We make pressure-washing equipment and sell it by catalogue to facade-cleaning contractors. They now ask for a hose-fed drone that washes windows and walls, with the pump and water left on the ground.

1. Volume: 300 a year.
2. Hose: it lifts 9 kg of filled 3/8 in hose, about 40 m. The hose may pull with 90 N, up to 30° aside.
3. Water: customers' pumps give 34 bar at the aircraft and up to 30 L/min, through 3/8 in quick couplings. Spray is switched from the ground. The line must stand 83 bar at shut-off, and the aircraft must hold against 28 N of jet recoil.
4. Soap: the pilot changes between soap and rinse in flight, within 3 s at the nozzle. A flight uses up to 1.5 L of concentrate.
5. Power: two customer packs, 44.4 V, each up to 200 x 110 x 95 mm and 4.7 kg, with AS150U plugs, changed without tools. Hover at full load should take 4.7 kW.
6. Size: at most 2.1 m across in flight. One person must get it through an 800 mm doorway without tools. At most 14 kg without packs, hose and liquid.
7. Wet duty: IP45, in bleach spray, rinsed after work.
8. Walls: it must hold position and heading beside steel-framed buildings, where a compass fails, and know its distance from the wall. The pilot must see the wall and be able to set the view up or down.
9. Safety: it works above pavements, so one stopped motor must not bring it down out of control.
10. Landings at 2 g on flat roofs.
11. Cost: parts and assembly under €6,500, without packs and pump.

Our workshop cuts, bends, welds, mills, turns and prints. Outside suppliers do casting, forging, plastic and rubber moulding, extrusion, springs, composites, circuit boards, plating and painting, and we buy from the usual industrial catalogues.

The designer's answer:

**What it has to lift**

I budget 10.7 kg for the dry aircraft, but the pieces add up to about 12.3 kg, so I size with that. Packs add 92 N, concentrate 20 N and hose 90 N. The total is 323 N, or 54 N a rotor with six.

The jet's 28 N is held by leaning 5° (28 / 323). A hose 30° aside pulls 45 N sideways.

**Four rotors or six**

Within 2.1 m, four 870 mm propellers have about the same disc area as six of 700 mm, so power doesn't decide. A stopped motor does. With four, no balanced set is left. With six, the opposite rotor is throttled back and the other four carry 81 N each, against 118 N of full thrust.

I take six 600 mm propellers, turning alternately, about 40 mm apart at the tips. Each needs about 1.6 N m at 4,000 rpm in hover, or 670 W at the shaft. Six take 4.0 kW, and at 86% efficiency the packs give 4.7 kW. A direct-drive motor rated at 1.8 N m, 3.8 peak, covers this and the 3.55 N m of full thrust.

The motors hang under the arms, so no arm lies in the propellers' wake and thrust pushes each bell toward its stator. The blades are moulded in PA6-GF30: 1,800 of each hand a year repay a mould.

At 6,000 rpm each blade pulls on its root with about 1,750 N. A root 8 mm thick would hold only an estimated 1.7 times that when wet. So it is 10 mm thick, with a neck about a quarter fuller: 1.7 x 10 / 8 = 2.1. The hub's gap is 13 mm for it, and the screw heads are sunk 1 mm into the hub's plate to keep their threads deep enough. Soaked blades must still hold twice the load in a pull test.

**Arms that thrust holds open**

Plug-off arms would pass the doorway, but they put six power connectors in the spray at every job. Arms that fold up would put the whole flight moment on the latch. So they fold down, by 89°.

Full thrust gives 118 N x 430 mm = 51 N m. It presses the arm socket on a solid bridge of the hinge, 22 mm above the pivot, with 2.3 kN. Each of the two pins takes half, and its bush sees 1,170 / (8 x 7) = 21 MPa against 80. The latch bar carries only the arm's weight. Springs run it up an 8° ramp that takes out the play, and two knobs draw it back 7 mm to free the arm.

The arm is stock carbon tube, 30 x 1 mm. At the socket's mouth it sees 118 x 381 x 15 / 9,589 = 70 MPa. An aluminium tube of this size would add about 40 g an arm and be less stiff.

The legs are 25 x 1 mm carbon tube, long enough for the folded pods to hang about 18 mm off the floor. In a 2 g landing without hose each takes 116 N. The part square to the leg, 41 N on 451 mm, gives 42 MPa.

**A dry bay between two plates**

Two hexagonal plates, 402 mm across flats and 40 mm apart, carry hinges and electronics. Carbon laminate would be the lightest choice, but the cost aim rules it out. I use 2.5 mm 6061-T6, pocketed to a 0.8 mm skin. The price is a softer deck: I estimate that it buckles at 2.2 times full thrust, which needs a test.

The walls are printed in PETG, which needs no moulds at this volume. They sit between foam gaskets. Duckbill valves drain the bay, and a membrane vent keeps the autopilot's barometer at outside pressure.

The motor pods are rinsed and drained instead of sealed. Each speed controller is potted into a finned aluminium lid, and the motor's connector is sealed.

**Water under the middle**

Hose on the nose, 290 mm ahead, would give 26 N m to trim out, about 12 N on each of the four front and rear rotors. The inlet therefore sits 18 mm behind the centre, on a swivel.

The payload plate hangs 83 mm below the body. Plugs under the belly take 39 mm and the pipe clamps with their bolts 32.5, which leaves 11.5 between them.

Mixing soap on the ground fails: 40 m of hose hold 2.8 L, over 6 s at 27 L/min. A 1.9 L bottle therefore flies along and feeds an injector through a solenoid valve. The valve's 3 mm port sees only suction, under 1 N against the solenoid's 8 N. The injector's 2.6 mm throat passes about 27 L/min at 34 bar.

A servo turns the stainless ball valve. At 83 bar the ball is pressed with 528 N; with friction of 0.2 at 8 mm that is 0.85 N m, plus seat preload, against 3 N m rated. It closes slowly over the last 30° to limit the pressure peak.

The made pipes are heavy-wall stainless 316 with taper threads. Three split clamps hold the two beside the valve. A hose aside twists them with 45 N x 176 mm = 8 N m, and one clamp holds about 18.

**Knowing the wall**

Two satellite antennas give heading without a compass. On the arms they would stand further apart, but they would fold and flex with them. I put them on masts beside the body, 434 mm apart, with their bases 37 mm above the packs' tops. A radar at the nose measures distance. The camera under the nose tilts 15° up and 30° down; it is set by hand on the ground and locked by thumb screws.

**Current and cables**

Hover draws 106 A, 53 from each pack. Full thrust takes 360 A, so each 150 A plug bears 180 A for seconds. The power board fuses each pack and each motor. Its terminals lie under a nylon hood, since PETG would soften there.

The pilot's transmitter has a guarded stop. With only the plugs to pull, someone would have to reach among turning propellers. The radio passes the stop to the autopilot's carrier, where it shuts a gate in each motor's signal, past the autopilot; without a signal the speed controllers stop. A lost link leaves the gates open, so it can't drop the aircraft.

Two power wires and a signal lead reach each pod between the two hinge pins and through the tube. Sealed M8 ports serve the payload. The clear soap hoses lie behind the injector's check valve and see only suction.

**Building and servicing it**

Legs' sockets, standoffs, ports and electronics go on the lower plate first. Six finished arms follow, then covers and walls, and the upper plate with its battery trays closes the bay. The payload is leak-tested on the bench and hung as one unit; bottle and lance are fitted after it. Motors are run bare before the propellers go on. A propeller comes off with four screws, and the lance with a quick coupling.

**Check against the brief**

1. 300 a year: met by choice of process; only the blades need moulds.
2. Hose: met by calculation, 54 N a rotor of 118. Aside, 45 N x 254 mm = 11 N m add up to 6 N: 60 N take 1.8 N m, the motor's whole rating, so its heat is to be tested.
3. Water: coupling and remote spray valve met by layout; flow met, as 27 L/min stays within the pumps' 30. Recoil met by calculation. At 83 bar the feed pipe sees about 25 MPa and the valve, strainer and injector are rated 138 bar, but the whole line is to be pressure-tested.
4. Soap: 1.9 L, met; change-over time to be tested.
5. Packs: met, with a bay of 205 x 114 mm and straps. Hover power of 4.7 kW to be tested; there is no slack.
6. Size: met, 1.88 m in flight and about 580 mm wide when folded. Mass met at an estimated 12.3 kg, though over my own budget.
7. IP45: the 4 is missed, as a 1 mm wire enters the motors' 1.3 mm slits and the pods' 2 mm drains; they need screens. The 5 is to be tested. Bleach: not shown; anodising, springs and bearings need a spray and rinse trial.
8. Position, heading, distance and view: to be tested in flight, close to a wall that hides half the sky.
9. Stopped motor: missed. Thrust suffices for a prompt landing only, since 81 N takes about 2.4 N m and the motors are rated 1.8; control in roll and pitch to be tested. In yaw it fails by the layout: the four left can't turn the aircraft without tipping it. The autopilot has therefore to be set to give up heading, keep level and land, which has to be shown on a tether with each motor stopped in turn. Otherwise a rotor layout must be worked out that keeps yaw with any one motor stopped.
10. Landing: legs met by calculation, at 42 MPa on four feet and 168 if one takes it all, as such carbon tube bears several hundred; the supplier's figure has to confirm that. The frame is to be tested.
11. Cost: not costed, so the €6,500 isn't shown; parts and assembly have to be priced before release. Aluminium plates, printed walls and stock tube serve it.

Weak spot: nothing clips the folded blades; only spring friction holds them. This stays open until each arm has a clip, which isn't in the model yet.

The model that follows still has the rotor layout that fails in yaw with a motor stopped. The landing without heading, the blade root and the stop must be proved before we release the drone for sale.

design.py (build123d, millimetres) builds the pieces and their assembly, and ends with product, the parts list, where each made piece names the folder of its shop programs. Its other words: bodies: what moves as one, the first standing still; joins: how the copies of a body hold; joints: a tree, each at 0 in the pose drawn; stops: copies that meet at the end of a range; springs: their two ends; cables: drawn only; order: each copy with the way it comes from, and how far; show: about six seconds of the product at work; carries: the load of its use; yearly: how many are made in a year; spec: the ratings, loads, sizes and flows of such a product; drives: what moves each axis; tools: tool points with their payload; balances: it walks, flies, swims or balances. Part 1 of 4:

FILE: design.py
"""Hose-fed six-rotor window cleaning drone, with its battery packs off. The nose points to -x."""
from functools import cache
from math import acos, asin, atan2, copysign, cos, degrees, hypot, radians, sin, tan

from build123d import *


# Body: two plates round a hexagonal bay
APOTHEM, PLATE, BAY, PLATE_CORNER = 201, 2.5, 40, 8
NOTCH_WIDTH, NOTCH_DEPTH = 30, 3.5  # in the lower plate, under each arm
SKIN, LAND, POCKET_R = 0.8, 2.5, 2.5
# Ribs run across the pockets, between the lands; in the belly a gutter leads through them to the drains
RIB, GUTTER = 1, 5
BELLY_RIBS = (-176, -134, -102, -78, -47, -12, 28.5, 62, 96, 130, 164)
DECK_RIBS = (-151, -115, -84, -45.5, -23, 30.5, 68.5, 103, 138, 167, 195)
BELLY_POCKET = [(182, 18), (160, 57), (149, 57), (122, 102), (84, 112), (44, 92), (42, 141), (-12, 141), (-12, 156), (-44, 156), (-60, 130), (-66, 94), (-122, 101),
                (-149, 57), (-160, 57), (-176, 29), (-204, 29), (-216, 10)]  # it leaves the belly full round each leg, from hinge to hinge
DECK_POCKET, DECK_NOSE = [(157.5, 30), (167, 30), (167, 45), (174, 45), (174, 62), (184, 62), (195.5, 75), (195.5, 96)], -199  # radial and lateral, inside the gaskets
DECK_BEAM, DECK_BEAM_END = 8, (141, 82)  # beams from the hinges carry the battery dividers, and keep the deck from buckling
HINGE_RELIEF = (-42, -18, -14, 14)  # under the deck, between the cheeks of each hinge
EAVE_RELIEF = [(179, 26), (198, 26), (198, 56), (179, 56)]  # radial and lateral, under the deck beside the nose and the tail, where no leg loads it
Z_BELLY = 476
Z_FLOOR = Z_BELLY + PLATE
Z_ROOF = Z_FLOOR + BAY
Z_DECK = Z_ROOF + PLATE
GASKET, GASKET_GAP = 1.5, 1
WALL, WALL_FACE, WALL_RECESS, WALL_STEP, WALL_HEIGHT = 3, 199.5, 178, 58, BAY - 2 * GASKET_GAP
WALL_POST, NOSE_POST, POST_D, SPACER_HOLE = (193.5, 64.5), 223, 5, 5.4
LEAD_SIDE, LEAD_RISE, LEAD_HOLE, LEAD_D = 88, 10.5, 16, 12
GRIP_INSET, GRIP_WIDTH, GRIP_SCREW = 20, 12, 14.5
COVER_WALL, COVER_BACK, COVER_SCREW, COVER_BOSS, WIRE_HOLE = 2, -49.5, 40, 7, 20  # an arm's plug passes the hole
COVER_FLANGE, SEAL_FROM, SEAL_WIDTH = 3, 26, 8
ARM_WIRES = [(4.5, 2.7, -1.3), (4.5, -2.7, -1.3), (2.4, 0, 3.2)]  # diameter, y and z of plus, minus and signal

# Arm hinge, about its pivot: x outward
R_PIVOT, Z_PIVOT, DIHEDRAL = 210, 491.5, 6
BASE_LOW, BASE_HIGH = Z_FLOOR - Z_PIVOT, Z_ROOF - Z_PIVOT
BASE_BACK, BASE_HALF, FORK_HALF, CHEEK_NOSE = -46, 23, 16, 9.5
BASE_WEB, BRIDGE_BACK, BRIDGE_FACE, BRIDGE_LOW = 5, -22, -11, 19
BASE_THREAD, FORK_CORNER = 7, 5.2
COVER_FACE = WALL_RECESS - WALL - R_PIVOT
CHEEK_MID = (BASE_HALF + FORK_HALF) / 2
BASE_SCREWS = [(x, s * CHEEK_MID) for x in (-40, -17) for s in (1, -1)]
CHEEK_WINDOWS, CHEEK_HOLE, CHEEK_HOLE_AT = [(-28, -3, 10, 10), (-31.5, 19, 9, 8), (-38, 1, 5.6, 8)], 2.5, (2.5, 14)
PIN_D, PIN_HEAD, PIN_HEAD_T, PIN_LENGTH, PIN_PLAY, BUSH_D = 8, 11, 1.5, 17, 0.03, 10
PIN_SEAT, PIN_LOCK_Y, PIN_SLOT = BASE_HALF + 0.05, 10.2, (1, 0.8)  # the slot's width and depth
LATCH_X, LATCH_Z, LATCH_D, LATCH_SLOT, LATCH_TRAVEL = -17, 9, 6, 6.2, 7
LATCH_WEDGE, LATCH_TAKE_UP = 8, 2  # 2 of travel either way take up 0.28, against 0.18 that the faces may add up to
KNOB_D, KNOB_LENGTH, KNOB_GAP = 8.5, 11, 0.5
LATCH_HALF = BASE_HALF + KNOB_GAP
STUD, STUD_RUN_OUT, STUD_ROOM, KNOB_THREAD = 6.5, 1.5, 4.5, 7.6
SPRING_D, SPRING_WIRE, SPRING_COILS, SPRING_FREE, SPRING_PLUG = 4, 0.5, 16, 26, 5
SPRING_FITTED = LATCH_X - LATCH_D / 2 - BASE_BACK - SPRING_PLUG
TAIL_TIP, KNUCKLE_HALF, WIRE_WAY, WIRE_SLOT, WIRE_SLOT_END = -20.5, 15.8, 20, 12, 5
DRAG_WASHER, DRAG_T, DRAG_SEAT_D, DRAG_SEAT = (16, 8.4), 2, 17.5, KNUCKLE_HALF - 1.5  # the seat has room for the squeezed washer to spread
TUBE_D, TUBE_WALL, TUBE_HOLE, TUBE_RISE, ARM_LENGTH = 30, 1, 3.2, 8, 430
SEAT_PLAY = 0.15  # rolled tube runs 0.1 over or under its size
BARREL_D, BARREL_FLAT, BARREL_FROM, BARREL_TO, TUBE_FROM, TUBE_PIN_X = 36, (3.5, 18.5), 12, 49, 15, 23
CLAMP_D, COLLAR_END = 34.5, 17.5  # the barrel steps down beyond its collar
LUG_HALF, LUG_FROM, LUG_LOW, LUG_SCREWS, LUG_SCREW_Z = 6, 26, -19, (32.5, 44), -14.5
SLIT, SAW_D, SAW_DEPTH, CUTTER_R = 1.5, 40, 13, 4.2
BARREL_LOW = TUBE_RISE - BARREL_D / 2
FOLD = 89  # the blades then hang clear of the bottle
FOLD_STOP_T, STOP_EAR_X, STOP_EAR_D, STOP_EAR_SEAT = 3, -28.5, 6, 6.4
STOP_EARS, STOP_SEAT_DEPTH = [(STOP_EAR_X, s * FORK_HALF) for s in (1, -1)], FOLD_STOP_T + 0.1

# Motor pod, about the point where the motor's axis crosses the tube's
POD_D, POD_LOW, POD_BACK, POD_HALF, POD_NOSE, NOSE_LOW = 72, -15, -93, 23, 47, -11
TROUGH_END, TROUGH_WALL, CLAMP_GAP, CLAMP_SEAT = -47, 2, 0.5, -4
POD_FLOOR, POD_ROOM_D, POD_ROOM_HALF, LID_ROOF = -12, 68, 20, 4.5
SHAFT_ROOM, SHAFT_CAP_TOP, SHAFT_CAP_WALL = 18, -9.5, 1.2
NOSE_POCKET = (43, 14, -9)  # its end, half width and floor
FLOOR_POCKET, FLOOR_SKIN, FLOOR_POCKETS = 16, 0.8, [(21, 0), (0, 21), (0, -21)]  # they lighten the floor from below
PHASE_X, PHASE_SLOT = -22.5, (25, 10)  # the motor's plug passes the slot endwise
BOOT_RISE, BOOT_FLANGE, BOOT_FLANGE_T, BOOT_SEAT, BOOT_SEAT_DEPTH = 4, 1.2, 1, 1.6, 0.8
POD_CLAMPS = [(x, s * 19.5) for x in (-88.5, -79.5) for s in (1, -1)]
CLAMP_SEAT_D, LID_THREAD, POD_WIRE_WAY, SCREW_BOSS = 6.5, 7, 20, 6.5
DOWEL_X, DOWEL_D, DOWEL_LENGTH, DOWEL_HOLE = -70, 3, 40, 3.1
DOWEL_Z = -DOWEL_D / 2
DOWEL_FLOOR = DOWEL_Z - DOWEL_HOLE / 2
POTTING, PHASE_PLUG_X, PHASE_PLUG_Z, PHASE_PLUG, PHASE_PITCH, PHASE_WIRE = 0.6, 2, -3.8, (12, 20, 7.6), 6, 4.5
LID_TOP, LID_EDGE, FIN_ROOT, FIN_PITCH, FIN_GAP, FIN_FIRST, FIN_COUNT, SPINE_HALF = 14, 3, 6, 4.5, 3, -73, 24, 3
LID_BOSS, LID_BOSS_X, LID_BOSS_TOP = (7, 15), -14, 18
LID_SCREWS, LID_SEAT, LID_LAND = [(FIN_FIRST + k * FIN_PITCH, s * 20) for k in (22, 9) for s in (1, -1)], 8, -50  # each in a notch of the fins, this wide
TAIL_FIN_TOP, TAIL_FIN_ROOT = 11, 3.5
LIGHT_HALF, LIGHT_BACK, ESC_TAIL, HUMP_END = 12.5, 37, -39, -45
TONGUE_HALF, TONGUE_BACK = 5.5, 33  # of the light
DRAINS, DRAIN_W, DRAIN_FROM, DRAIN_TOP = (-42, -38.5, -35), 2, 14, -11
TUBE_LENGTH, TUBE_DOWEL_X = (ARM_LENGTH + x - TUBE_FROM for x in (TROUGH_END, DOWEL_X))
MOTOR_D, BELL_TOP, BELL_END, STATOR_D, STACK = 71, -15.7, -48, 62, (-38.5, -20.5)
FAN_D, FAN_SLITS, FAN_SLIT, FAN_VANES = 73, (0.8, 3, 5.2), 1.3, 12  # the bell's rim, with its slits over the bell's end
SHAFT_D, BEARING_D, BEARING_W, BEARING_PARTING, BEARING_SEATS = 10, 19, 5, 13, (-20, -42)  # bearing 6800
CLIP_GROOVE, CLIP_Z = 8, POD_LOW + 0.1
MOTOR_SCREWS = [(18 * cos(radians(a)), 18 * sin(radians(a))) for a in range(45, 360, 90)]

# Propeller
HUB_TOP, HUB_T, HUB_GAP, HUB_PLATE, HUB_D, HUB_HALF, HUB_POST = -49, 6, 13, 3, 34, 9.5, 6
HUB_SCREWS = [(12.5, 0), (0, 12.5), (-12.5, 0), (0, -12.5)]
HUB_HOLE, HUB_PLAY = 3.2, 0.03
HUB_SEAT, HUB_SEAT_D, PIVOT_SEAT_D = 1, 6.4, 10.4  # the heads are sunk into the plate, so that the threads reach deep enough
BLADE_PIVOT, ROOT_D, ROOT_T = 25, 18, 10
GATE_PAD = (4, 5.6)  # takes a gate over half as thick as the root, and is dressed flat
SLEEVE_D, SLEEVE_BORE, ROOT_BORE, WASHER, WASHER_T, WAVE = 8, 5.2, 8.2, (16, 8.4), 1.6, (11.5, 9.4)  # an M8 washer and a wave spring
WAVE_FITTED = HUB_GAP - WASHER_T - ROOT_T
PIVOTS = [(s * BLADE_PIVOT, 0) for s in (1, -1)]
BLADE_FOLD = (-114.9, 123.9)  # where the blade meets the posts of the hub
# From the pivot: span, chord, pitch angle, thickness, leading edge ahead, leading edge up
# A propeller lifts 53 N at 4000 rpm with 1.6 N m, and 120 N at 6000 rpm with 3.55 N m.
BLADE_ROWS = [(5, 14, 0, 7.6, 6.8, 0), (13, 20, 2, 7.2, 8.6, 0.3), (26, 27, 11, 6, 11, 1.9), (45, 41, 18, 4.6, 15, 4.3), (65, 52, 19, 4, 17.5, 6.4),
              (105, 49, 16, 3.3, 17, 7.3), (155, 42, 13, 2.6, 15, 7.6), (200, 34, 11, 2, 12, 7.7), (245, 25, 9.5, 1.6, 8, 7.4), (265, 18, 9, 1.5, 4.5, 6.9),
              (275, 10, 9, 1.3, -0.5, 6.2)]
BLADE_EDGE = 0.9  # a trailing edge that fills
BLADE_STATIONS = [5, 9, 15, 22, 30, 40, 52, 65, 82, 105, 130, 155, 178, 200, 225, 245, 258, 268, 275]
ROTOR_POSE = (90, 90, 90, 87, 90, 86)  # from the line of the arm

# Legs, along their own axis from the belly
LEG_ROOT, LEG_SPLAY, LEG_D, LEG_WALL, LEG_LENGTH = (97, 148.5), 20.5, 25, 1, 484
FOOT_HALF, FOOT_END, LEG_BARREL_D, LEG_BARREL_END = 19, 12, 30, 45
LEG_LUG_FROM, LEG_LUG_OUT, LEG_LUG_SCREWS, LEG_LUG_SCREW_X = 30.5, -24, (35, 41.5), -19.5
LEG_SCREWS = [(a, s * 14.5) for a in (15, -11) for s in (1, -1)]
LEG_CORE, LEG_THREAD = 21, 9
DOUBLER, DOUBLER_MIDDLE, DOUBLER_WINDOW = (-17, 21, -20, 20, 6), (2, 0), 28
BOOT_LENGTH, BOOT_SOLE = 42, 8

# Deck
STRAP_X, STRAP_WIDTH, STRAP_T = (-55, 40), 25, 1.5
GUIDE_Y, GUIDE_LENGTH, GUIDE_SCREW, GUIDE_INSET, TRAY_BASE, TRAY_HIGH, DIVIDER_HALF = 130, 48, 19, 10, 6, 13, 30
CAP_THREAD, SEAL_WASHER = 4.5, (7, 3.1, 1)
STOP_X, STOP_Y, STOP_SCREWS = (-107, 98), 72, [(9, 7), (9, -7)]
RADAR_AT, RADAR_LEAN, RADAR_EARS = (-231, 0, 580), 14, [(s * 47, z) for s in (1, -1) for z in (24, -24)]
RADAR_FOOT_SCREWS = [(-205, s * 22) for s in (1, -1)]
BEACON_X, BEACON_SCREWS = -170, [(0, 16), (0, -16)]
CLIP_AT, CLIP_SCREWS = (52, -190), [(0, 5), (0, -4)]
COAX_WAY = 10  # an SMA plug or socket passes
MAST_X, MAST_Y, MAST_D, MAST_WALL, MAST_FROM, MAST_LENGTH, CUP_DEPTH, CUP_SEAT = -88, 217, 12, 1, 516, 128, 16, 31
BOX_FRONT, BOX_REAR, BOX_STEP, BOX_STEP_Z, BOX_HEIGHT, BOX_OUT, BOX_COVER = -107, -53, -71, 31, 68, 229, 3
BOX_COVER_SCREWS = [(-102.5, 63), (-102.5, 39), (-75.5, 39), (-102.5, 6.5), (-75.5, 6.5)]
BOX_SCREWS = (-94, -83)
WHIP_AT, HOUSING_SCREWS = (-2, -158), [(30, -150), (52, -184), (80, -186)]
WHIP_CABLE, SMALL_HOLE, THIN_LEAD = (WHIP_AT[0], WHIP_AT[1] + 10), 6.5, 2.6

# Electronics in the bay
BOARD_X, BOARD_SIZE, BOARD_T, BOARD_CORNER, BOARD_LIFT = 95, (124, 100), 2.4, 4, 8
BOARD_SCREWS = [(x, y) for x in (-57, 57) for y in (45, -45)]
BOARD_SOCKETS, BOARD_TERMINALS = (-38, -14, 10), (52, 13.5, 33)
TERMINAL, TERMINAL_PITCH, TERMINAL_HOLE = (13, 8), 2.54, 1.6  # M6 solder terminal with 5 x 5 pins
LUG_T, LUG_D, LUG_LENGTH, LUG_TURNS, CONE_WASHER = 2, 9, 23, (10, 20), (14, 6.4, 1.5)  # sleeved ring lug and DIN 6796 washer
LUG_AXIS = LUG_T - LUG_D / 2 + 0.5
HOOD_X, HOOD_HALF, HOOD_ROOM, HOOD_TOP, HOOD_SEAT, HOOD_PLAY = (43, 68), 42, 15.2, 17, 14, 0.6
BOARD_PLUGS = (-56, {"servo": 22, "backup": 13, "sensors": -1, "solenoid": -15, "autopilot": -33})
XT60, XT60_PITCH, XT60_PINS = (15.5, 8.3), 7.2, 7.65
AUTOPILOT_X, AUTOPILOT_SCREWS = -8, [(x, y) for x in (-27, 27) for y in (26, -26)]
DAMPER, DAMPER_D, DAMPER_WAIST, DAMPER_END, DAMPER_THREAD = 14, 10, 3, 5, 4
MODULES = {"Satellite receiver": (-90, 0), "Radio": (-15, -88), "Modem": (-15, 88)}
MODULE_SCREWS = [(x, y) for x in (-22, 22) for y in (14, -14)]
PORTS = [(-150, -45), (-150, 45), (-122, -112), (-122, 112), (-160, -15), (-160, 15)]
M8_PORT, SMA_PORT, PORT_BELOW, PORT_ABOVE, PLUG_LENGTH = (8, 10), (6.35, 8), 11, 8, 37  # thread and hexagon of M8 and SMA connectors
SMA_AT = [(-62, -167), (-62, 167), (-118, 60)]  # two satellite antennas and the modem
BAY_DRAINS = [(-190, 0), (176, 0)]
VENT_AT, VENT_THREAD, VENT_LENGTH, VENT_AF, VENT_HEAD, VENT_NUT = (8, 0), (32, 1.5), 10, 36, 10, 5  # under the autopilot
PLUG_AT, PLUG_WAY = (303, 68, 398), (0.5, 0.2, -0.84)

# Payload
STANDOFF_LENGTH, STANDOFF_AF, STANDOFF_THREAD, HANGER_Y = 83, 10, 11, 103
STANDOFFS = [(x, s * y) for x, y in ((-189, 57), (51, HANGER_Y), (-73, HANGER_Y)) for s in (-1, 1)]
Z_TRAY = Z_BELLY - STANDOFF_LENGTH
Z_UNDER = Z_TRAY - PLATE
TRAY_NOSE, TRAY_REAR, TRAY_NOSE_HALF = -290, 59, 45
# Ribbed pockets under the payload plate leave a beam from each standoff to the pipe clamps
TRAY_POCKETS = [[(-287, 29), (-275, 42), (-242, 42), (-236, 30), (-223, 30), (-197, 54), (-153, 14)],
                [(-136, 18), (-187, 67), (-134, 104), (-88, 115.5), (-88, 98), (-52, 50), (-52, 22), (-88, 22)]]
TRAY_RIBS, WING_RIBS, WING_X = (-256, -223, -197, -165, -123, -8), (67, -40, -64), (-165, -50)
TRAY_SIDE_POCKET = [(-38, 44), (8, 44), (24, 80), (24, 96), (36, 112), (-54, 114), (-40, 90)]
Z_LANCE, X_INLET, X_VALVE, VALVE_HALF = 405, 18, -110, 21
NPT_38, NPT_14, NPT_18 = (17.1, 1.411), (13.7, 1.411), (10.3, 0.941)  # 3/8-18, 1/4-18 and 1/8-27 NPT, set in anaerobic sealant
NPT_TAPER, NPT_FULL, NPT_CUT, ENGAGE = 1 / 16, 7, 13, 10  # ASME B1.20.1; from the tip: where the crests reach the pipe's size, the thread's end, wrench-tight
PIPE_D, PIPE_BORE, LANCE_TUBE, LANCE_BORE, WATER_WAY, ELBOW_LEG = 17.2, 10.8, 14, 8, 9, 22  # heavy-wall tube 17.2 x 3.2 and 14 x 3
PLUG_38, PLUG_14, COUPLED = (14.3, 22), (11.8, 20), 41  # 3/8 and 1/4 in pressure washer quick plugs; the length of a socket with its plug home
X_COUPLING, LANCE_PLUG, LANCE_D, LANCE_LENGTH, RACK_PITCH = -171, 18, 15, 321, 21
X_LANCE, SLEEVE_FROM = X_COUPLING - COUPLED - LANCE_PLUG + ENGAGE, ENGAGE + 1
FEED_LENGTH = X_INLET - ELBOW_LEG - X_VALVE - VALVE_HALF + 2 * ENGAGE
OUTLET_LENGTH = X_VALVE - VALVE_HALF - X_COUPLING + 2 * ENGAGE
X_NOZZLE_COUPLING = X_LANCE - LANCE_LENGTH + ENGAGE
X_RACK = X_NOZZLE_COUPLING - COUPLED
CLAMPS_X, CLAMP_SCREW, CLAMP_HALF, CLAMP_TOP, CLAMP_WIDTH = (-35, -77, -143), 13.5, 18.5, 14, 19
X_FEED, X_OUTLET = X_INLET - ELBOW_LEG + ENGAGE, X_VALVE - VALVE_HALF + ENGAGE
VALVE_AF, YOKE_WALL, YOKE_SIDE = 22, 3, -13
Z_STRAINER, STRAINER_LENGTH, Z_INJECTOR, Z_SWIVEL = 371, 62, 285.5, 270
# At 34 bar the throat passes 27 L/min and stands under vacuum. The long nozzle then holds back 52% of the inlet pressure and a fan nozzle 31%;
# the injector draws up to 65%.
# When the valve shuts, the hose's friction comes back as pressure: behind 76 m of 3/8 in hose 67 bar stand at the inlet. The servo takes 3 s over the last 30 degrees,
# where the ball throttles, and the peak is 73 bar; shut in a second it is 83. Injector, check valve, strainer and ball valve are rated 138 bar.
SHUT_OFF_BAR = 83
THROAT, ORIFICE, FAN_ORIFICE = 2.6, 3.2, 4
CAGE_LOW, CAGE_HIGH, CAGE_SCREWS = 297, 365, [(16, 303), (16, 359)]
CAGE_HALF, CAGE_WEB, CAGE_WAIST, CAGE_TURN = 20.5, 14, 17.5, -30
STRAINER_AF, CAGE_PLAY = 22, 0.4  # the cage's upper jaw keys on the strainer like a spanner
COUPLER_Y, COUPLER_D, COUPLER_LENGTH, COUPLER_HOLE, TANG, TANG_DEPTH = 18, 20, 13, 3.2, 4, 8
SPLINE_D, HORN_Y, HORN_T, HORN_SCREWS = 5.9, COUPLER_Y + COUPLER_LENGTH, 3, [(7, 0), (-7, 0)]  # 25-tooth disc horn
SERVO_Y, SERVO_SCREWS, BRACKET_SCREWS = 46, [(s * 5, z) for s in (1, -1) for z in (-14, 34)], [(s * 23, 37) for s in (1, -1)]  # standard 40 x 20 servo
SOLENOID_AT, SOLENOID_SCREW, SOLENOID_PORT, PLUNGER_LIFT = (22, -88), 7, 12, 2
HOSE_D, HOSE_BORE, HOSE_UP, HOSE_DOWN, LEAD_UP, CAMERA_UP, TRAY_HOLE = 8, 5, (43, 22), (-74, -78), (-108, -96), (-150, 52), 14
BOTTLE_BOLTS, ANGLE_Y, ANGLE_T, ANGLE_WIDTH, ANGLE_LEG, ANGLE_DROP = (214, 263), 69, 2, 22, 26, 58
ANGLE_FOOT_SCREWS, ANGLE_SCREWS, BRACE_FROM = [(-17, s * 5.5) for s in (1, -1)], (-19, -49), -57
HANGER_WINDOW = [(70, 328, 3), (86, 333, 3), (102, 273, 6), (85, 273, 6)]
X_BOTTLE, BOTTLE_SIZE, Z_BOTTLE, BOTTLE_WALL, BOTTLE_EAR = TRAY_REAR + PLATE, (106, 174, 130), 168, 1.6, 4.5
BOTTLE_FACET = [(0, 0, 36), (0, 22, 0), (80, 3, 0)]  # its corners: back from the front, in from the side, in from the end
NECK_X, NECK_D, NECK_BORE, NECK_TOP, OUTLET_X = 59, 52, 45, 165, 52
CAMERA_AT, CAMERA_D, RING_D, RING_LUG, YOKE_HALF, CAMERA_TILT = (-265, 0, 346), 44, 52, -28.5, 28, (-30, 15)
CAMERA_BLOCK, CHEEK_T, CHEEK_FOOT, CHEEK_SCREWS = 21.5, 4, 3, [(s * 8, YOKE_HALF + 8) for s in (1, -1)]
CAMERA_ROOF = Z_UNDER - CAMERA_BLOCK - CAMERA_AT[2]
REST_SCREWS, CAMERA_SCREWS = [(-284, s * 39) for s in (1, -1)], [(-232, s * 36) for s in (1, -1)]

# Threads and holes
PITCH = {3: 0.5, 4: 0.7, 5: 0.8, 6: 1}
CLEAR = {3: 3.4, 4: 4.5, 5: 5.5, 6: 6.6}
PILOT = 2.4  # for 2.9 thread-forming screws
LEAD_IN = 0.4
CUT, KEEP = Mode.SUBTRACT, Mode.INTERSECT
UP, DOWN, AFT, FORE, RIGHT, LEFT = (0, 0, 1), (0, 0, -1), (1, 0, 0), (-1, 0, 0), (0, 1, 0), (0, -1, 0)
SIDE = Plane((0, 0, 0), x_dir=AFT, z_dir=LEFT)  # sketch in x and z


# ---------------------------------------------------------------- sketches and features

def turn(x, y, angle):
    a = radians(angle)
    return x * cos(a) - y * sin(a), x * sin(a) + y * cos(a)


def mirrored(points):
    """An outline that is symmetric about its first axis, from one half."""
    return [*points, *((p[0], -p[1], *p[2:]) for p in reversed(points) if abs(p[1]) > 1e-6)]


def outline(points):
    """A sketch through corners (u, v) or (u, v, radius)."""
    with BuildSketch(mode=Mode.PRIVATE) as sketch:
        corners = [p[:2] for p in points]
        area = sum(a[0] * b[1] - a[1] * b[0] for a, b in zip(corners, corners[1:] + corners[:1]))
        Polygon(*(corners if area > 0 else corners[::-1]), align=None)
        for u, v, radius in (p for p in points if len(p) > 2):
            fillet(sketch.vertices().sort_by_distance((u, v, 0))[0], radius)
    return sketch.sketch


def prism(shape, low, high, plane=Plane.XY, mode=Mode.ADD):
    """Extrudes a sketch, or an outline's corners, between two levels of a plane."""
    sketch = outline(shape) if isinstance(shape, list) else shape
    extrude(plane.offset(low) * sketch, amount=high - low, dir=plane.z_dir, mode=mode)


def pad(u0, u1, v0, v1, radius=0):
    with BuildSketch(mode=Mode.PRIVATE) as sketch:
        with Locations(((u0 + u1) / 2, (v0 + v1) / 2)):
            RectangleRounded(abs(u1 - u0), abs(v1 - v0), radius) if radius else Rectangle(abs(u1 - u0), abs(v1 - v0))
    return sketch.sketch


def block(x0, x1, y0, y1, z0, z1, radius=0, mode=Mode.ADD):
    prism(pad(x0, x1, y0, y1, radius), z0, z1, mode=mode)


def discs(d, centres=((0, 0),)):
    with BuildSketch(mode=Mode.PRIVATE) as sketch:
        with Locations(*centres):
            Circle(d / 2)
    return sketch.sketch


def slots(length, width, centres, angle=0):
    with BuildSketch(mode=Mode.PRIVATE) as sketch:
        with Locations(*centres):
            SlotOverall(length, width, rotation=angle)
    return sketch.sketch


def pockets(fields, ribs, drilled, beams=()):
    """Outlines less their ribs and beams, with every corner rounded and a land left round each hole."""
    with BuildSketch(mode=Mode.PRIVATE) as sketch:
        for corners in fields:
            add(outline(corners))
        for corners in beams:
            add(outline(corners), mode=CUT)
        with Locations(*((x, 0) for x in ribs)):
            Rectangle(RIB, 2 * APOTHEM, mode=CUT)
        fillet(sketch.vertices(), POCKET_R)
        for d, centres in drilled.items():
            add(discs(d + 2 * LAND, centres), mode=CUT)
    return sketch.sketch


def hexagon(across_flats):
    with BuildSketch(mode=Mode.PRIVATE) as sketch:
        RegularPolygon(across_flats / 2, 6, major_radius=False)
    return sketch.sketch


def rods(d, low, high, centres=((0, 0),), plane=Plane.XY):
    prism(discs(d, centres), low, high, plane)


def holes(d, low, high, centres=((0, 0),), plane=Plane.XY):
    prism(discs(d, centres), low, high, plane, CUT)


def core_depth(d, depth):
    """How deep a blind thread is drilled."""
    return depth + 2 * PITCH[d]


def tapped(d, face, depth, centres, plane=Plane.XY):
    """Blind threads from a face; a negative depth runs against the plane's normal."""
    way = 1 if depth > 0 else -1
    holes(d, *sorted((face, face + depth)), centres, plane)
    holes(d - PITCH[d], *sorted((face, face + way * core_depth(d, abs(depth)))), centres, plane)


def turned(profile, plane=Plane.XY, mode=Mode.ADD):
    """Revolves corners (radius, height) about the plane's normal."""
    revolve(plane.location * (SIDE * outline(profile)), Axis(plane.origin, plane.z_dir), mode=mode)


def lead_in(d, face, inward, plane=Plane.XY):
    """The chamfer at the mouth of a bore on the plane's normal."""
    turned([(0, face), (d / 2 + LEAD_IN, face), (d / 2 - LEAD_IN, face + inward * 2 * LEAD_IN), (0, face + inward * 2 * LEAD_IN)], plane, CUT)


def barb(root, tip, plane):
    """A nipple that stretches the hose."""
    r = HOSE_BORE / 2
    turned([(0, root), (r + 0.2, root), (r + 0.2, tip - 4), (r + 0.5, tip - 4), (r - 0.1, tip), (0, tip)], plane)


def nut_body(across_flats, low, high, plane=Plane.XY):
    """A hexagon with chamfered corners."""
    r, c = across_flats / 2, across_flats / 11
    with BuildPart(mode=Mode.PRIVATE) as body:
        prism(hexagon(across_flats), low, high)
        turned([(0, low), (r - 0.1, low), (r * 1.17, low + c * 0.6), (r * 1.17, high - c * 0.6), (r - 0.1, high), (0, high)], mode=KEEP)
    add(plane.location * body.part)


def hose(corners):
    """A hose along straight runs, each corner rounded as widely as its runs allow."""
    corners = [Vector(p) for p in corners]
    with BuildPart() as part:
        with BuildLine() as path:
            last = corners[0]
            for a, b, c in zip(corners, corners[1:], corners[2:]):
                into, out = (b - a).normalized(), (c - b).normalized()
                reach = 0.47 * min((b - a).length, (c - b).length)
                Line(last, b - into * reach)
                last = b + out * reach
                TangentArc(b - into * reach, last, tangent=into)
            Line(last, corners[-1])
        with BuildSketch(Plane(corners[0], z_dir=corners[1] - corners[0])):
            Circle(HOSE_D / 2)
            Circle(HOSE_BORE / 2, mode=CUT)
        sweep(path=path.wire())
    return part.part


# ---------------------------------------------------------------- where things stand

def at(point, z=UP, x=None):
    return Plane(point, x_dir=x, z_dir=z).location


def spot(frame, point):
    return tuple((frame * Pos(*point)).position)


def way(frame, direction):
    return tuple(Vector(spot(frame, direction)) - frame.position)


def plan(frames, points):
    """Points of several frames, seen from above."""
    return [spot(f, (*p, 0))[:2] for f in frames for p in points]


def flank(radial, lateral):
    """A point of a corner wall: radial along the next arm, lateral from that arm toward the corner."""
    return turn(radial, -lateral, 30)


HINGES = [Rot(0, 0, 30 + 60 * k) * Pos(R_PIVOT, 0, Z_PIVOT) for k in range(6)]
SOCKETS = [h * Rot(0, -DIHEDRAL, 0) for h in HINGES]
PODS = [s * Pos(ARM_LENGTH, 0, TUBE_RISE) for s in SOCKETS]
BELLS = [p * Rot(0, 0, angle) for p, angle in zip(PODS, ROTOR_POSE)]
HUBS = [b * Pos(0, 0, HUB_TOP) for b in BELLS]
ROOTS = [[h * Rot(0, 0, a) * Pos(BLADE_PIVOT, 0, -HUB_T - WASHER_T - ROOT_T / 2) for a in (0, 180)] for h in HUBS]
CORNERS = [Rot(0, 0, 60 * k) * Pos(0, 0, Z_FLOOR) for k in range(6)]
WALLS = [c * Pos(0, 0, GASKET_GAP) for c in CORNERS]
POSTS = [(NOSE_POST, 0), *mirrored([flank(*WALL_POST)])]
LEG_PADS = [Pos(sx * LEG_ROOT[0], sy * LEG_ROOT[1], Z_BELLY) * Rot(0, 0, degrees(atan2(sy, sx))) for sx in (-1, 1) for sy in (-1, 1)]
LEG_AXIS = at((0, 0, 0), (sin(radians(LEG_SPLAY)), 0, -cos(radians(LEG_SPLAY))), (cos(radians(LEG_SPLAY)), 0, sin(radians(LEG_SPLAY))))
LEGS = [p * LEG_AXIS for p in LEG_PADS]
GUIDES = [Pos(x, s * GUIDE_Y, Z_DECK) * Rot(0, 0, 90 - 90 * s) for x in STRAP_X for s in (-1, 1)]
GUIDE_SCREWS = [(s * GUIDE_SCREW, -GUIDE_INSET) for s in (1, 0, -1)]  # the middle one goes through the strap
DIVIDERS = [Pos(x, 0, Z_DECK) for x in STRAP_X]
DIVIDER_SCREWS = [(s * GUIDE_SCREW, s * 23) for s in (1, -1)]
STOPS = [Pos(x, s * STOP_Y, Z_DECK) * Rot(0, 0, a) for x, a in zip(STOP_X, (0, 180)) for s in (-1, 1)]
TRAY_SCREWS = plan(GUIDES, GUIDE_SCREWS) + plan(DIVIDERS, DIVIDER_SCREWS) + plan(STOPS, STOP_SCREWS) + plan([Pos(*CLIP_AT)], CLIP_SCREWS)
RADAR = Pos(*RADAR_AT) * Rot(0, RADAR_LEAN, 0)
BOARD = Pos(BOARD_X, 0, Z_FLOOR + BOARD_LIFT)
AUTOPILOT = Pos(AUTOPILOT_X, 0, Z_FLOOR + DAMPER)
MODULE_PLACES = [Pos(*p, Z_FLOOR) for p in MODULES.values()]
BEACON_CABLE = (BEACON_X, 0)
CLAMPS = [Pos(x, 0, Z_LANCE) for x in CLAMPS_X]
CAP_SCREWS = [(0, s * CLAMP_SCREW) for s in (1, -1)]
ANGLES = [Pos(TRAY_REAR, s * ANGLE_Y, Z_UNDER) for s in (-1, 1)]
VALVE = Pos(X_VALVE, 0, Z_LANCE)
SOLENOID = Pos(*SOLENOID_AT, Z_TRAY)
SOLENOID_SCREWS = [(s * SOLENOID_SCREW, 0) for s in (1, -1)]
BRACE = Pos(BRACE_FROM, 0, 0) * Rot(0, 225, 0)
BOTTLE = Pos(X_BOTTLE, 0, Z_BOTTLE)
LEAD_HOLES = [at((x, s * y, LEAD_RISE - GASKET_GAP), (cos(radians(30)), s * sin(radians(30)), 0), UP) for x, y in [flank(WALL_FACE - WALL / 2, LEAD_SIDE)] for s in (-1, 1)]
GRIPS = [Pos(x, s * y, Z_FLOOR) * Rot(0, 0, 90 - 60 * s) for x, y in [flank(WALL_FACE - WALL / 2 - GRIP_INSET, LEAD_SIDE)] for s in (-1, 1)]
TERMINALS = [(BOARD_TERMINALS[0], s * y) for s in (-1, 1) for y in BOARD_TERMINALS[1:]]
TERMINAL_PINS = [(i * TERMINAL_PITCH, j * TERMINAL_PITCH) for i in range(-2, 3) for j in range(-2, 3)]
LUG_SEATS = [Pos(x, y) * Rot(0, 0, -copysign(angle, y)) for (x, y), angle in zip(TERMINALS, 2 * LUG_TURNS)]
INNER_SCREWS = RADAR_FOOT_SCREWS + plan([Pos(BEACON_X, 0)], BEACON_SCREWS)

FRAME_HOLES = plan(HINGES, BASE_SCREWS) + plan(CORNERS, POSTS)
BELLY_SCREWS = plan([BOARD], BOARD_SCREWS) + plan([AUTOPILOT], AUTOPILOT_SCREWS)
VENT_HOLE = VENT_THREAD[0] + 0.3
LOWER_HOLES = {CLEAR[3]: FRAME_HOLES + plan(LEG_PADS, LEG_SCREWS) + BELLY_SCREWS + plan(MODULE_PLACES, MODULE_SCREWS) + HOUSING_SCREWS,
               CLEAR[4]: STANDOFFS + plan(GRIPS, [(0, GRIP_SCREW)]), SMALL_HOLE: [*SMA_AT, *BAY_DRAINS, WHIP_CABLE], 8.2: PORTS,
               VENT_HOLE: [VENT_AT]}
UPPER_HOLES = {CLEAR[3]: FRAME_HOLES + TRAY_SCREWS + INNER_SCREWS, SMALL_HOLE: [BEACON_CABLE]}
HANGER_HOLES = {CLEAR[3]: [(ANGLE_Y, Z_UNDER + z) for z in ANGLE_SCREWS], CLEAR[6]: [(HANGER_Y, z) for z in BOTTLE_BOLTS]}
TRAY_HOLES = {CLEAR[3]: REST_SCREWS + CAMERA_SCREWS + plan(ANGLES, ANGLE_FOOT_SCREWS) + plan([VALVE], BRACKET_SCREWS) + plan([SOLENOID], SOLENOID_SCREWS),
              CLEAR[4]: STANDOFFS + plan(CLAMPS, CAP_SCREWS)}


# ---------------------------------------------------------------- body

def body_plate(drilled, notched=False):
    with BuildPart() as part:
        with BuildSketch() as sketch:
            RegularPolygon(APOTHEM, 6, major_radius=False)
            fillet(sketch.vertices(), PLATE_CORNER)
            if notched:
                with PolarLocations(APOTHEM, 6, 30):
                    SlotOverall(NOTCH_WIDTH, 2 * NOTCH_DEPTH, rotation=90, mode=CUT)
            for d, centres in drilled.items():
                with Locations(*centres):
                    Circle(d / 2, mode=CUT)
        extrude(amount=PLATE)
    return part.part


def make_lower_plate():
    # The drains sit in the floor of the pocket
    seats = {d: [p for p in centres if p not in BAY_DRAINS] for d, centres in LOWER_HOLES.items()}
    vent_land = VENT_HOLE + 2 * LAND
    with BuildPart() as part:
        add(body_plate(LOWER_HOLES, notched=True))
        with BuildSketch(Plane.XY.offset(SKIN)):
            add(pad(*(x for x, _ in BAY_DRAINS), -GUTTER / 2, GUTTER / 2))
            add(discs(vent_land + 2 * GUTTER, [VENT_AT]))
            add(discs(vent_land, [VENT_AT]), mode=CUT)
            add(pockets([mirrored(BELLY_POCKET)], BELLY_RIBS, seats))
        extrude(amount=PLATE - SKIN, mode=CUT)
        holes(DOUBLER_WINDOW, SKIN, PLATE, plan(LEG_PADS, [DOUBLER_MIDDLE]))
    return part.part

def make_upper_plate():
    bay = [turn(*p, -60 * k) for k in range(6) for p in mirrored([flank(*q) for q in DECK_POCKET])]
    (end, out), side, half = DECK_BEAM_END, DIVIDER_SCREWS[0][1], DECK_BEAM / 2
    run = [(-end, out), (STRAP_X[0] - GUIDE_SCREW, side), (STRAP_X[1] + GUIDE_SCREW, side), (end, out)]
    beams = [[*((x, s * y + half) for x, y in run), *((x, s * y - half) for x, y in reversed(run))] for s in (1, -1)]
    beams += [mirrored([(x0, APOTHEM), (x1, APOTHEM)]) for x0, x1 in ((-half, half), (-NOSE_POST, DECK_NOSE))]
    with BuildPart() as part:
        add(body_plate(UPPER_HOLES))
        prism(pockets([bay], DECK_RIBS, UPPER_HOLES, beams), 0, PLATE - SKIN, mode=CUT)
        with BuildSketch():
            with PolarLocations(R_PIVOT, 6, 30):
                add(pad(*HINGE_RELIEF, POCKET_R))
            with PolarLocations(0, 2):
                add([outline([(x, s * y, POCKET_R) for x, y in (flank(*p) for p in EAVE_RELIEF)]) for s in (1, -1)])
        extrude(amount=PLATE - SKIN, mode=CUT)
    return part.part


def wall_plan():
    """A corner wall from one hinge to the next, with a boss round each spacer."""
    end = BASE_HALF + 0.2
    outer = mirrored([(*flank(WALL_RECESS, end),), (*flank(WALL_RECESS, WALL_STEP), 2), (*flank(WALL_FACE, WALL_STEP), 4), (WALL_FACE / cos(radians(30)), 0, 7)])
    inner = mirrored([flank(WALL_RECESS - WALL, end), (*flank(WALL_RECESS - WALL, WALL_STEP + WALL), 5), flank(WALL_FACE - WALL, WALL_STEP + WALL),
                      ((WALL_FACE - WALL) / cos(radians(30)), 0)])
    with BuildSketch() as sketch:
        add(outline(outer + inner[::-1]))
        with Locations(*POSTS):
            Circle(POST_D / 2 + 2.6)
            Circle(SPACER_HOLE / 2, mode=CUT)
    return sketch.sketch


def corner_wall():
    prism(wall_plan(), 0, WALL_HEIGHT)
    for s in (1, -1):
        holes(CLEAR[3], WALL_RECESS - WALL - 1, WALL_RECESS + 1, [(-s * COVER_SCREW, WALL_HEIGHT / 2)], Plane.YZ.rotated((0, 0, s * 30)))


def make_corner_wall():
    with BuildPart() as part:
        corner_wall()
    return part.part


def make_mast_wall():
    """Turned over, it serves the other side."""
    face = Plane.YZ.rotated((0, 0, 30))
    with BuildPart() as part:
        corner_wall()
        prism(pad(BOX_SCREWS[0] - 5, BOX_SCREWS[1] + 5, 0, WALL_HEIGHT), WALL_FACE - 8, WALL_FACE - 1, face)
        holes(4, WALL_FACE - 8, WALL_FACE, [(x, WALL_HEIGHT / 2) for x in BOX_SCREWS], face)
    return part.part


def make_tail_wall():
    with BuildPart() as part:
        corner_wall()
        for place in LEAD_HOLES:
            holes(LEAD_HOLE, -WALL, WALL, plane=Plane(place))
    return part.part


def cover_plan():
    """Round the back of a hinge, with a flange and a screw boss behind each wall."""
    side, face = BASE_HALF + 0.4, COVER_FACE
    return mirrored([(COVER_BACK, side, 2), (face, side), (face, COVER_SCREW + 4), (face - COVER_BOSS, COVER_SCREW + 4, 2), (face - COVER_BOSS, COVER_SCREW - 4, 2),
                     (face - COVER_FLANGE, COVER_SCREW - 4, 1.5), (face - COVER_FLANGE, side + COVER_WALL, 2), (COVER_BACK - COVER_WALL, side + COVER_WALL, 4)])


def gasket_plan():
    """One wall and the splash cover next to it: six of these close the ring."""
    with BuildSketch() as sketch:
        add(wall_plan())
        add(Rot(0, 0, 30) * Pos(R_PIVOT, 0) * outline(cover_plan()))
    return sketch.sketch


def make_wall_gasket():
    with BuildPart() as part:
        prism(gasket_plan(), 0, GASKET)
    return part.part


def make_splash_cover():
    # Shuts the bay behind a hinge
    with BuildPart() as part:
        prism(cover_plan(), BASE_LOW + GASKET_GAP, BASE_HIGH - GASKET_GAP)
        holes(WIRE_HOLE, COVER_BACK - COVER_WALL, COVER_BACK, plane=Plane.YZ)
        holes(PILOT, COVER_FACE - COVER_BOSS, COVER_FACE, [(s * COVER_SCREW, BASE_LOW + BAY / 2) for s in (1, -1)], Plane.YZ)
        for s in (1, -1):
            block(COVER_FACE - GASKET_GAP, COVER_FACE, s * (SEAL_FROM - 0.5), s * (SEAL_FROM + SEAL_WIDTH + 0.5), BASE_LOW, BASE_HIGH, mode=CUT)
    return part.part


def make_cover_seal():
    # Squeezed between a splash cover's flange and the wall
    with BuildPart() as part:
        block(0, GASKET, -SEAL_WIDTH / 2, SEAL_WIDTH / 2, 0, WALL_HEIGHT)
    return part.part


# ---------------------------------------------------------------- arm hinge

def make_hinge_base():
    with BuildPart() as part:
        prism([(BASE_BACK, BASE_LOW), (BRIDGE_FACE, BASE_LOW), (BRIDGE_FACE, -CHEEK_NOSE), (CHEEK_NOSE, -CHEEK_NOSE, CHEEK_NOSE), (CHEEK_NOSE, BRIDGE_LOW, 4),
               (BRIDGE_FACE, BRIDGE_LOW), (BRIDGE_FACE, BASE_HIGH), (BASE_BACK, BASE_HIGH)], -BASE_HALF, BASE_HALF, SIDE)
        block(BASE_BACK + BASE_WEB, 30, -FORK_HALF, FORK_HALF, BASE_LOW, BRIDGE_LOW, FORK_CORNER, CUT)
        block(BASE_BACK + BASE_WEB, BRIDGE_BACK, -FORK_HALF, FORK_HALF, BRIDGE_LOW, BASE_HIGH, FORK_CORNER, CUT)
        holes(STOP_EAR_SEAT, BASE_LOW, BASE_LOW + STOP_SEAT_DEPTH, STOP_EARS)
        holes(CHEEK_HOLE, -BASE_HALF, BASE_HALF, [CHEEK_HOLE_AT], SIDE)
        for x, z, length, height in CHEEK_WINDOWS:
            prism(pad(x - length / 2, x + length / 2, z - height / 2, z + height / 2, 2.7), -BASE_HALF, BASE_HALF, SIDE, CUT)
        middle = (LATCH_X + (LATCH_TAKE_UP - LATCH_TRAVEL) / 2, LATCH_Z + (LATCH_D - LATCH_SLOT) / 2)
        prism(slots(LATCH_TAKE_UP + LATCH_TRAVEL + LATCH_D + 0.04, LATCH_SLOT, [middle]), -BASE_HALF, BASE_HALF, SIDE, CUT)
        holes(BUSH_D, -BASE_HALF, BASE_HALF, plane=SIDE)
        for s in (1, -1):
            lead_in(BUSH_D, s * BASE_HALF, -s, SIDE)
        holes(WIRE_WAY, BASE_BACK, BASE_BACK + BASE_WEB + 1, plane=Plane.YZ)
        springs = [(s * CHEEK_MID, LATCH_Z) for s in (1, -1)]
        holes(5 - PITCH[5], BASE_BACK, LATCH_X - LATCH_TRAVEL, springs, Plane.YZ)
        holes(5, BASE_BACK, BASE_BACK + SPRING_PLUG + 1.5, springs, Plane.YZ)
        tapped(3, BASE_LOW, BASE_THREAD, BASE_SCREWS)
        tapped(3, BASE_HIGH, -BASE_THREAD, BASE_SCREWS)
    return part.part


def make_fold_stop():
    # Lies in the fork and butts on its web. The folded socket lands on the nose, clear of the plate's edge
    low, high = BASE_LOW, BASE_LOW + FOLD_STOP_T
    tilt, half = radians(FOLD - DIHEDRAL), FORK_HALF - 0.2
    nose = [((BARREL_LOW - z * cos(tilt)) / sin(tilt), z) for z in (low, high)]
    with BuildPart() as part:
        block(BASE_BACK + BASE_WEB, 10, -half, half, low, high, FORK_CORNER + 0.3)
        rods(STOP_EAR_D, low, high, STOP_EARS)
        prism([*nose, (20, high), (20, low)], -BASE_HALF, BASE_HALF, SIDE, CUT)
    return part.part


def clamp_barrel(d, lug_out):
    """A tube socket seen along its axis, with its clamp lug toward -u."""
    with BuildSketch() as sketch:
        Circle(d / 2)
        with Locations((lug_out / 2, 0)):
            Rectangle(-lug_out, 2 * LUG_HALF)
        fillet(sketch.vertices().filter_by(lambda v: lug_out + 1 < v.X < 0), CUTTER_R)
    return sketch.sketch


def clamp_screws(centres, side=1):
    """Across a slit lug: a seat and clearance on one side in y, a thread on the other."""
    for d, head, tip in ((6, LUG_HALF + 9, LUG_HALF - 0.5), (CLEAR[3], LUG_HALF, 0), (3, 0, -LUG_HALF - 5)):
        holes(d, *sorted((-side * head, -side * tip)), centres, SIDE)


def make_arm_socket():
    """x runs along the tube. The back face bears on the bridge in flight. The tail's top is a ramp: the springs run the bar up it until the arm has no play.
    The bar wedges at 4 degrees a side, so it locks itself at any friction over 0.07; lifting the arm frees it."""
    top, wedge = TUBE_RISE + BARREL_D / 2, radians(LATCH_WEDGE)
    root, tip = (LATCH_Z - LATCH_D / 2 / cos(wedge) + (x - LATCH_X) * tan(wedge) for x in (BRIDGE_FACE, TAIL_TIP))
    tail = [(BRIDGE_FACE, 24.6), (BRIDGE_FACE, root, CUTTER_R), (TAIL_TIP, tip, 0.8), (TAIL_TIP, tip - 3, 2)]
    flat, half = BARREL_FLAT
    barrel = Plane((0, 0, TUBE_RISE), x_dir=UP, z_dir=AFT)
    with BuildPart() as part:
        for d, end in ((BARREL_D, COLLAR_END), (CLAMP_D, BARREL_TO)):
            u, v = turn(d / 2, 0, degrees(atan2(half, flat) - acos(d / 2 / hypot(flat, half))))
            prism(clamp_barrel(d, LUG_LOW - TUBE_RISE), BARREL_FROM, end, barrel)
            prism(mirrored([(u, v), (flat, half), (-flat, half), (-u, v)]), BARREL_FROM, end, barrel)
        block(-25, BARREL_FROM, -KNUCKLE_HALF, KNUCKLE_HALF, BARREL_LOW, top)
        prism([*((*turn(*p[:2], -DIHEDRAL), *p[2:]) for p in tail), (-6, BARREL_LOW, 6), (LUG_FROM, BARREL_LOW, CUTTER_R), (LUG_FROM, LUG_LOW, 2),
               (BARREL_TO, LUG_LOW), (BARREL_TO, top + 1), (BARREL_FROM - 4, top + 1), (BARREL_FROM - 4, top), (-6, top)], -BARREL_D, BARREL_D, SIDE, KEEP)
        holes(TUBE_D + SEAT_PLAY, TUBE_FROM, BARREL_TO, [(0, TUBE_RISE)], Plane.YZ)
        holes(WIRE_WAY, -25, TUBE_FROM, [(0, TUBE_RISE)], Plane.YZ)
        block(-25, WIRE_SLOT_END, -WIRE_SLOT / 2, WIRE_SLOT / 2, BARREL_LOW, TUBE_RISE, mode=CUT)
        holes(PIN_D, -BARREL_D, BARREL_D, plane=SIDE)
        holes(CLEAR[3], BARREL_LOW, 0, [(0, s * PIN_LOCK_Y) for s in (1, -1)])
        prism(slots(100, SAW_D, [(LUG_SCREWS[0] + 50 - SAW_D / 2, LUG_LOW + SAW_DEPTH - SAW_D / 2)]), -SLIT / 2, SLIT / 2, SIDE, CUT)
        clamp_screws([(x, LUG_SCREW_Z) for x in LUG_SCREWS], side=-1)
        holes(3, -BARREL_D, BARREL_D, [(TUBE_PIN_X, TUBE_RISE)], SIDE)
        lead_in(TUBE_D + SEAT_PLAY, BARREL_TO, -1, barrel)
        for s in (1, -1):
            holes(DRAG_SEAT_D, *sorted((s * DRAG_SEAT, s * KNUCKLE_HALF)), plane=SIDE)
            lead_in(PIN_D, s * DRAG_SEAT, -s, SIDE)
    return part.part


def pin_outside():
    r = (PIN_D - PIN_PLAY) / 2
    return [(r - 0.4, -PIN_LENGTH), (r, 0.8 - PIN_LENGTH), (r, 0), (PIN_HEAD / 2, 0), (PIN_HEAD / 2, PIN_HEAD_T)]


def make_pivot_pin():
    """A screw through the socket's underside runs into the tapped cross hole and draws the pin tight in its seat; it has to come out 6 to free it.
    With the head home and its slot square to the tube, the hole lies under the screw, and on the neutral axis of the flight load."""
    width, depth = PIN_SLOT
    with BuildPart() as part:
        turned([(0, -PIN_LENGTH), *pin_outside(), (0, PIN_HEAD_T)])
        holes(3, -PIN_D, PIN_D, [(0, PIN_LOCK_Y - PIN_SEAT)], Plane.YZ)
        block(-PIN_HEAD, PIN_HEAD, -width / 2, width / 2, PIN_HEAD_T - depth, PIN_HEAD_T, mode=CUT)
    return part.part


def make_drag_washer():
    # Squeezed 15% between socket and cheek. A pair drags with 2.3 N m when wet: it brakes a falling arm and keeps a folded one still
    return sleeve(*DRAG_WASHER, DRAG_T)


def make_cable_bush():
    # Lines the cable hole of the hinge base; the splash cover keeps it in
    r = WIRE_WAY / 2
    with BuildPart() as part:
        turned([(r - 1, -1, 0.4), (r + 1.5, -1), (r + 1.5, 0), (r + 0.02, 0), (r + 0.02, BASE_WEB), (r - 0.4, BASE_WEB + 1), (r - 1, BASE_WEB + 1, 0.3)])
    return part.part


def stud_profile():
    """One end of the latch bar, from the tip: an M4 stud for the knob."""
    return [(1.5, 0), (2, 0.5), (2, STUD), (LATCH_D / 2, STUD)]


def make_latch_bar():
    end, length = stud_profile(), 2 * (LATCH_HALF + STUD)
    with BuildPart() as part:
        turned([(0, 0), *end, *((r, length - z) for r, z in reversed(end)), (0, length)])
    return part.part


def make_latch_knob():
    with BuildPart() as part:
        rods(KNOB_D, 0, KNOB_LENGTH)
        chamfer(part.edges().filter_by(GeomType.CIRCLE).sort_by(Axis.Z)[0], 0.3)
        tapped(4, 0, KNOB_THREAD, [(0, 0)])
        holes(STUD_ROOM, 0, STUD_RUN_OUT)
    return part.part


def sleeve(d, bore, length):
    with BuildPart() as part:
        rods(d, 0, length)
        holes(bore, 0, length)
    return part.part


def make_pivot_bush():
    return sleeve(BUSH_D + 0.04, PIN_D + 0.03, BASE_HALF - FORK_HALF)  # the pin's head keeps it in


def make_latch_spring():
    return sleeve(SPRING_D, SPRING_D - 2 * SPRING_WIRE, SPRING_FITTED)


def make_arm_tube():
    with BuildPart() as part:
        rods(TUBE_D, 0, TUBE_LENGTH, plane=Plane.YZ)
        holes(TUBE_D - 2 * TUBE_WALL, 0, TUBE_LENGTH, plane=Plane.YZ)
        holes(TUBE_HOLE, -TUBE_D, TUBE_D, [(TUBE_PIN_X - TUBE_FROM, 0)], SIDE)
        holes(DOWEL_HOLE, -TUBE_D, TUBE_D, [(TUBE_DOWEL_X, DOWEL_Z)], SIDE)
    return part.part


# ---------------------------------------------------------------- motor pod and propeller

def pod_plan(back=POD_BACK):
    with BuildSketch() as sketch:
        Circle(POD_D / 2)
        add(pad(back, 0, -POD_HALF, POD_HALF))
        add(outline(mirrored([(0, POD_HALF + 4), (POD_NOSE - 4, POD_HALF - 1, 5), (POD_NOSE, LIGHT_HALF - 4, 20)])))
        fillet(sketch.vertices().filter_by(lambda v: -POD_D / 2 < v.X < 0 and abs(abs(v.Y) - POD_HALF) < 0.01), 14)
        fillet(sketch.vertices().filter_by(lambda v: v.X > 0 and abs(v.Y) > 1 and abs(hypot(v.X, v.Y) - POD_D / 2) < 0.01), 7)
    return sketch.sketch


def pod_room(back):
    """The controller's room, and the way from the tube to it, round the bosses of the lid's screws."""
    x, neck = LID_SCREWS[-1][0], POD_ROOM_HALF - SCREW_BOSS / 2
    with BuildSketch() as sketch:
        Circle(POD_ROOM_D / 2)
        add(discs(SCREW_BOSS, LID_SCREWS[:2]), mode=CUT)
        fillet(sketch.vertices().filter_by(lambda v: abs(v.Y) > 1 and abs(hypot(v.X, v.Y) - POD_ROOM_D / 2) < 0.01), CUTTER_R)
        add(outline(mirrored([(back, POD_ROOM_HALF, CUTTER_R), (x - 6, POD_ROOM_HALF, CUTTER_R), (x - 2, neck), (0, neck)])))
    return sketch.sketch


def phase_slot(margin=0):
    return slots(*(size + 2 * margin for size in PHASE_SLOT), [(PHASE_X, 0)], 90)


def dowel_pocket():
    return slots(DOWEL_LENGTH + DOWEL_HOLE, DOWEL_HOLE, [(DOWEL_X, 0)], 90)


def make_pod_housing():
    """Rinsed and drained. Its floor is shut over the motor and rises in a cap over the shaft's end, so no water stands on the bearing."""
    r = TUBE_D / 2 + TROUGH_WALL
    with BuildPart() as part:
        prism(pod_plan(), NOSE_LOW, 0)
        prism(pod_plan() & pad(TROUGH_END, 0, -POD_D, POD_D), POD_LOW, NOSE_LOW)
        rods(POD_D, POD_LOW, NOSE_LOW)
        block(POD_BACK, TROUGH_END, -POD_D, POD_D, POD_LOW, 0, mode=CUT)
        with BuildSketch(Plane.YZ.offset(POD_BACK)):
            reach = degrees(atan2(CLAMP_SEAT, POD_HALF) - acos(r / hypot(POD_HALF, CLAMP_SEAT)))
            y, z = turn(r, 0, reach)
            with BuildLine():
                Polyline((y, z), (POD_HALF, CLAMP_SEAT), (POD_HALF, 0), (-POD_HALF, 0), (-POD_HALF, CLAMP_SEAT), (-y, z))
                ThreePointArc((-y, z), (0, -r), (y, z))
            make_face()
        extrude(amount=TROUGH_END - POD_BACK, dir=AFT)
        holes(TUBE_D, POD_BACK, TROUGH_END, plane=Plane.YZ)
        holes(POD_WIRE_WAY, TROUGH_END, HUMP_END, plane=Plane.YZ)
        prism(pod_room(HUMP_END), POD_FLOOR, 0, mode=CUT)
        end, half, floor = NOSE_POCKET
        block(0, end, -half, half, floor, 0, CUTTER_R, CUT)
        rods(SHAFT_ROOM + 2 * SHAFT_CAP_WALL, POD_FLOOR, SHAFT_CAP_TOP)
        holes(SHAFT_ROOM, POD_LOW, SHAFT_CAP_TOP - SHAFT_CAP_WALL)
        holes(FLOOR_POCKET, POD_LOW, POD_FLOOR - FLOOR_SKIN, FLOOR_POCKETS)
        prism(phase_slot(), POD_LOW, POD_FLOOR, mode=CUT)
        prism(phase_slot(BOOT_SEAT), POD_LOW, POD_LOW + BOOT_SEAT_DEPTH, mode=CUT)
        prism(slots(20, DRAIN_W, [(x, s * (DRAIN_FROM + 10)) for x in DRAINS for s in (1, -1)], 90), POD_LOW, DRAIN_TOP, mode=CUT)
        holes(CLEAR[4], POD_LOW, POD_FLOOR, MOTOR_SCREWS)
        holes(CLEAR[3], -r, 0, POD_CLAMPS)
        holes(CLAMP_SEAT_D, -r, CLAMP_SEAT, POD_CLAMPS)
        prism(dowel_pocket(), DOWEL_FLOOR, 0, mode=CUT)
        tapped(3, 0, -LID_THREAD, LID_SCREWS)
    return part.part


def make_pod_dowel():
    # Crosses the tube and lies with both ends in closed pockets of the housing, under the lid, so it can't come out.
    # It sets the rotor's axis and keeps the pod from turning or sliding off
    with BuildPart() as part:
        rods(DOWEL_D, 0, DOWEL_LENGTH)
        chamfer(part.edges().filter_by(GeomType.CIRCLE), 0.3)
    return part.part


def fin_gaps(root):
    """The gaps of one depth as (x, y where it ends): each runs in from the side, up to the spine or the tube's hump."""
    gaps = [x for k in range(FIN_COUNT) if ((x := FIN_FIRST + k * FIN_PITCH) < LID_LAND) == (root == TAIL_FIN_ROOT)]
    return [(x, TUBE_D / 2 + 1.5 if x < HUMP_END + 2 else LID_BOSS[1] / 2 + 1 if abs(x - LID_BOSS_X) < 6 else SPINE_HALF) for x in gaps]
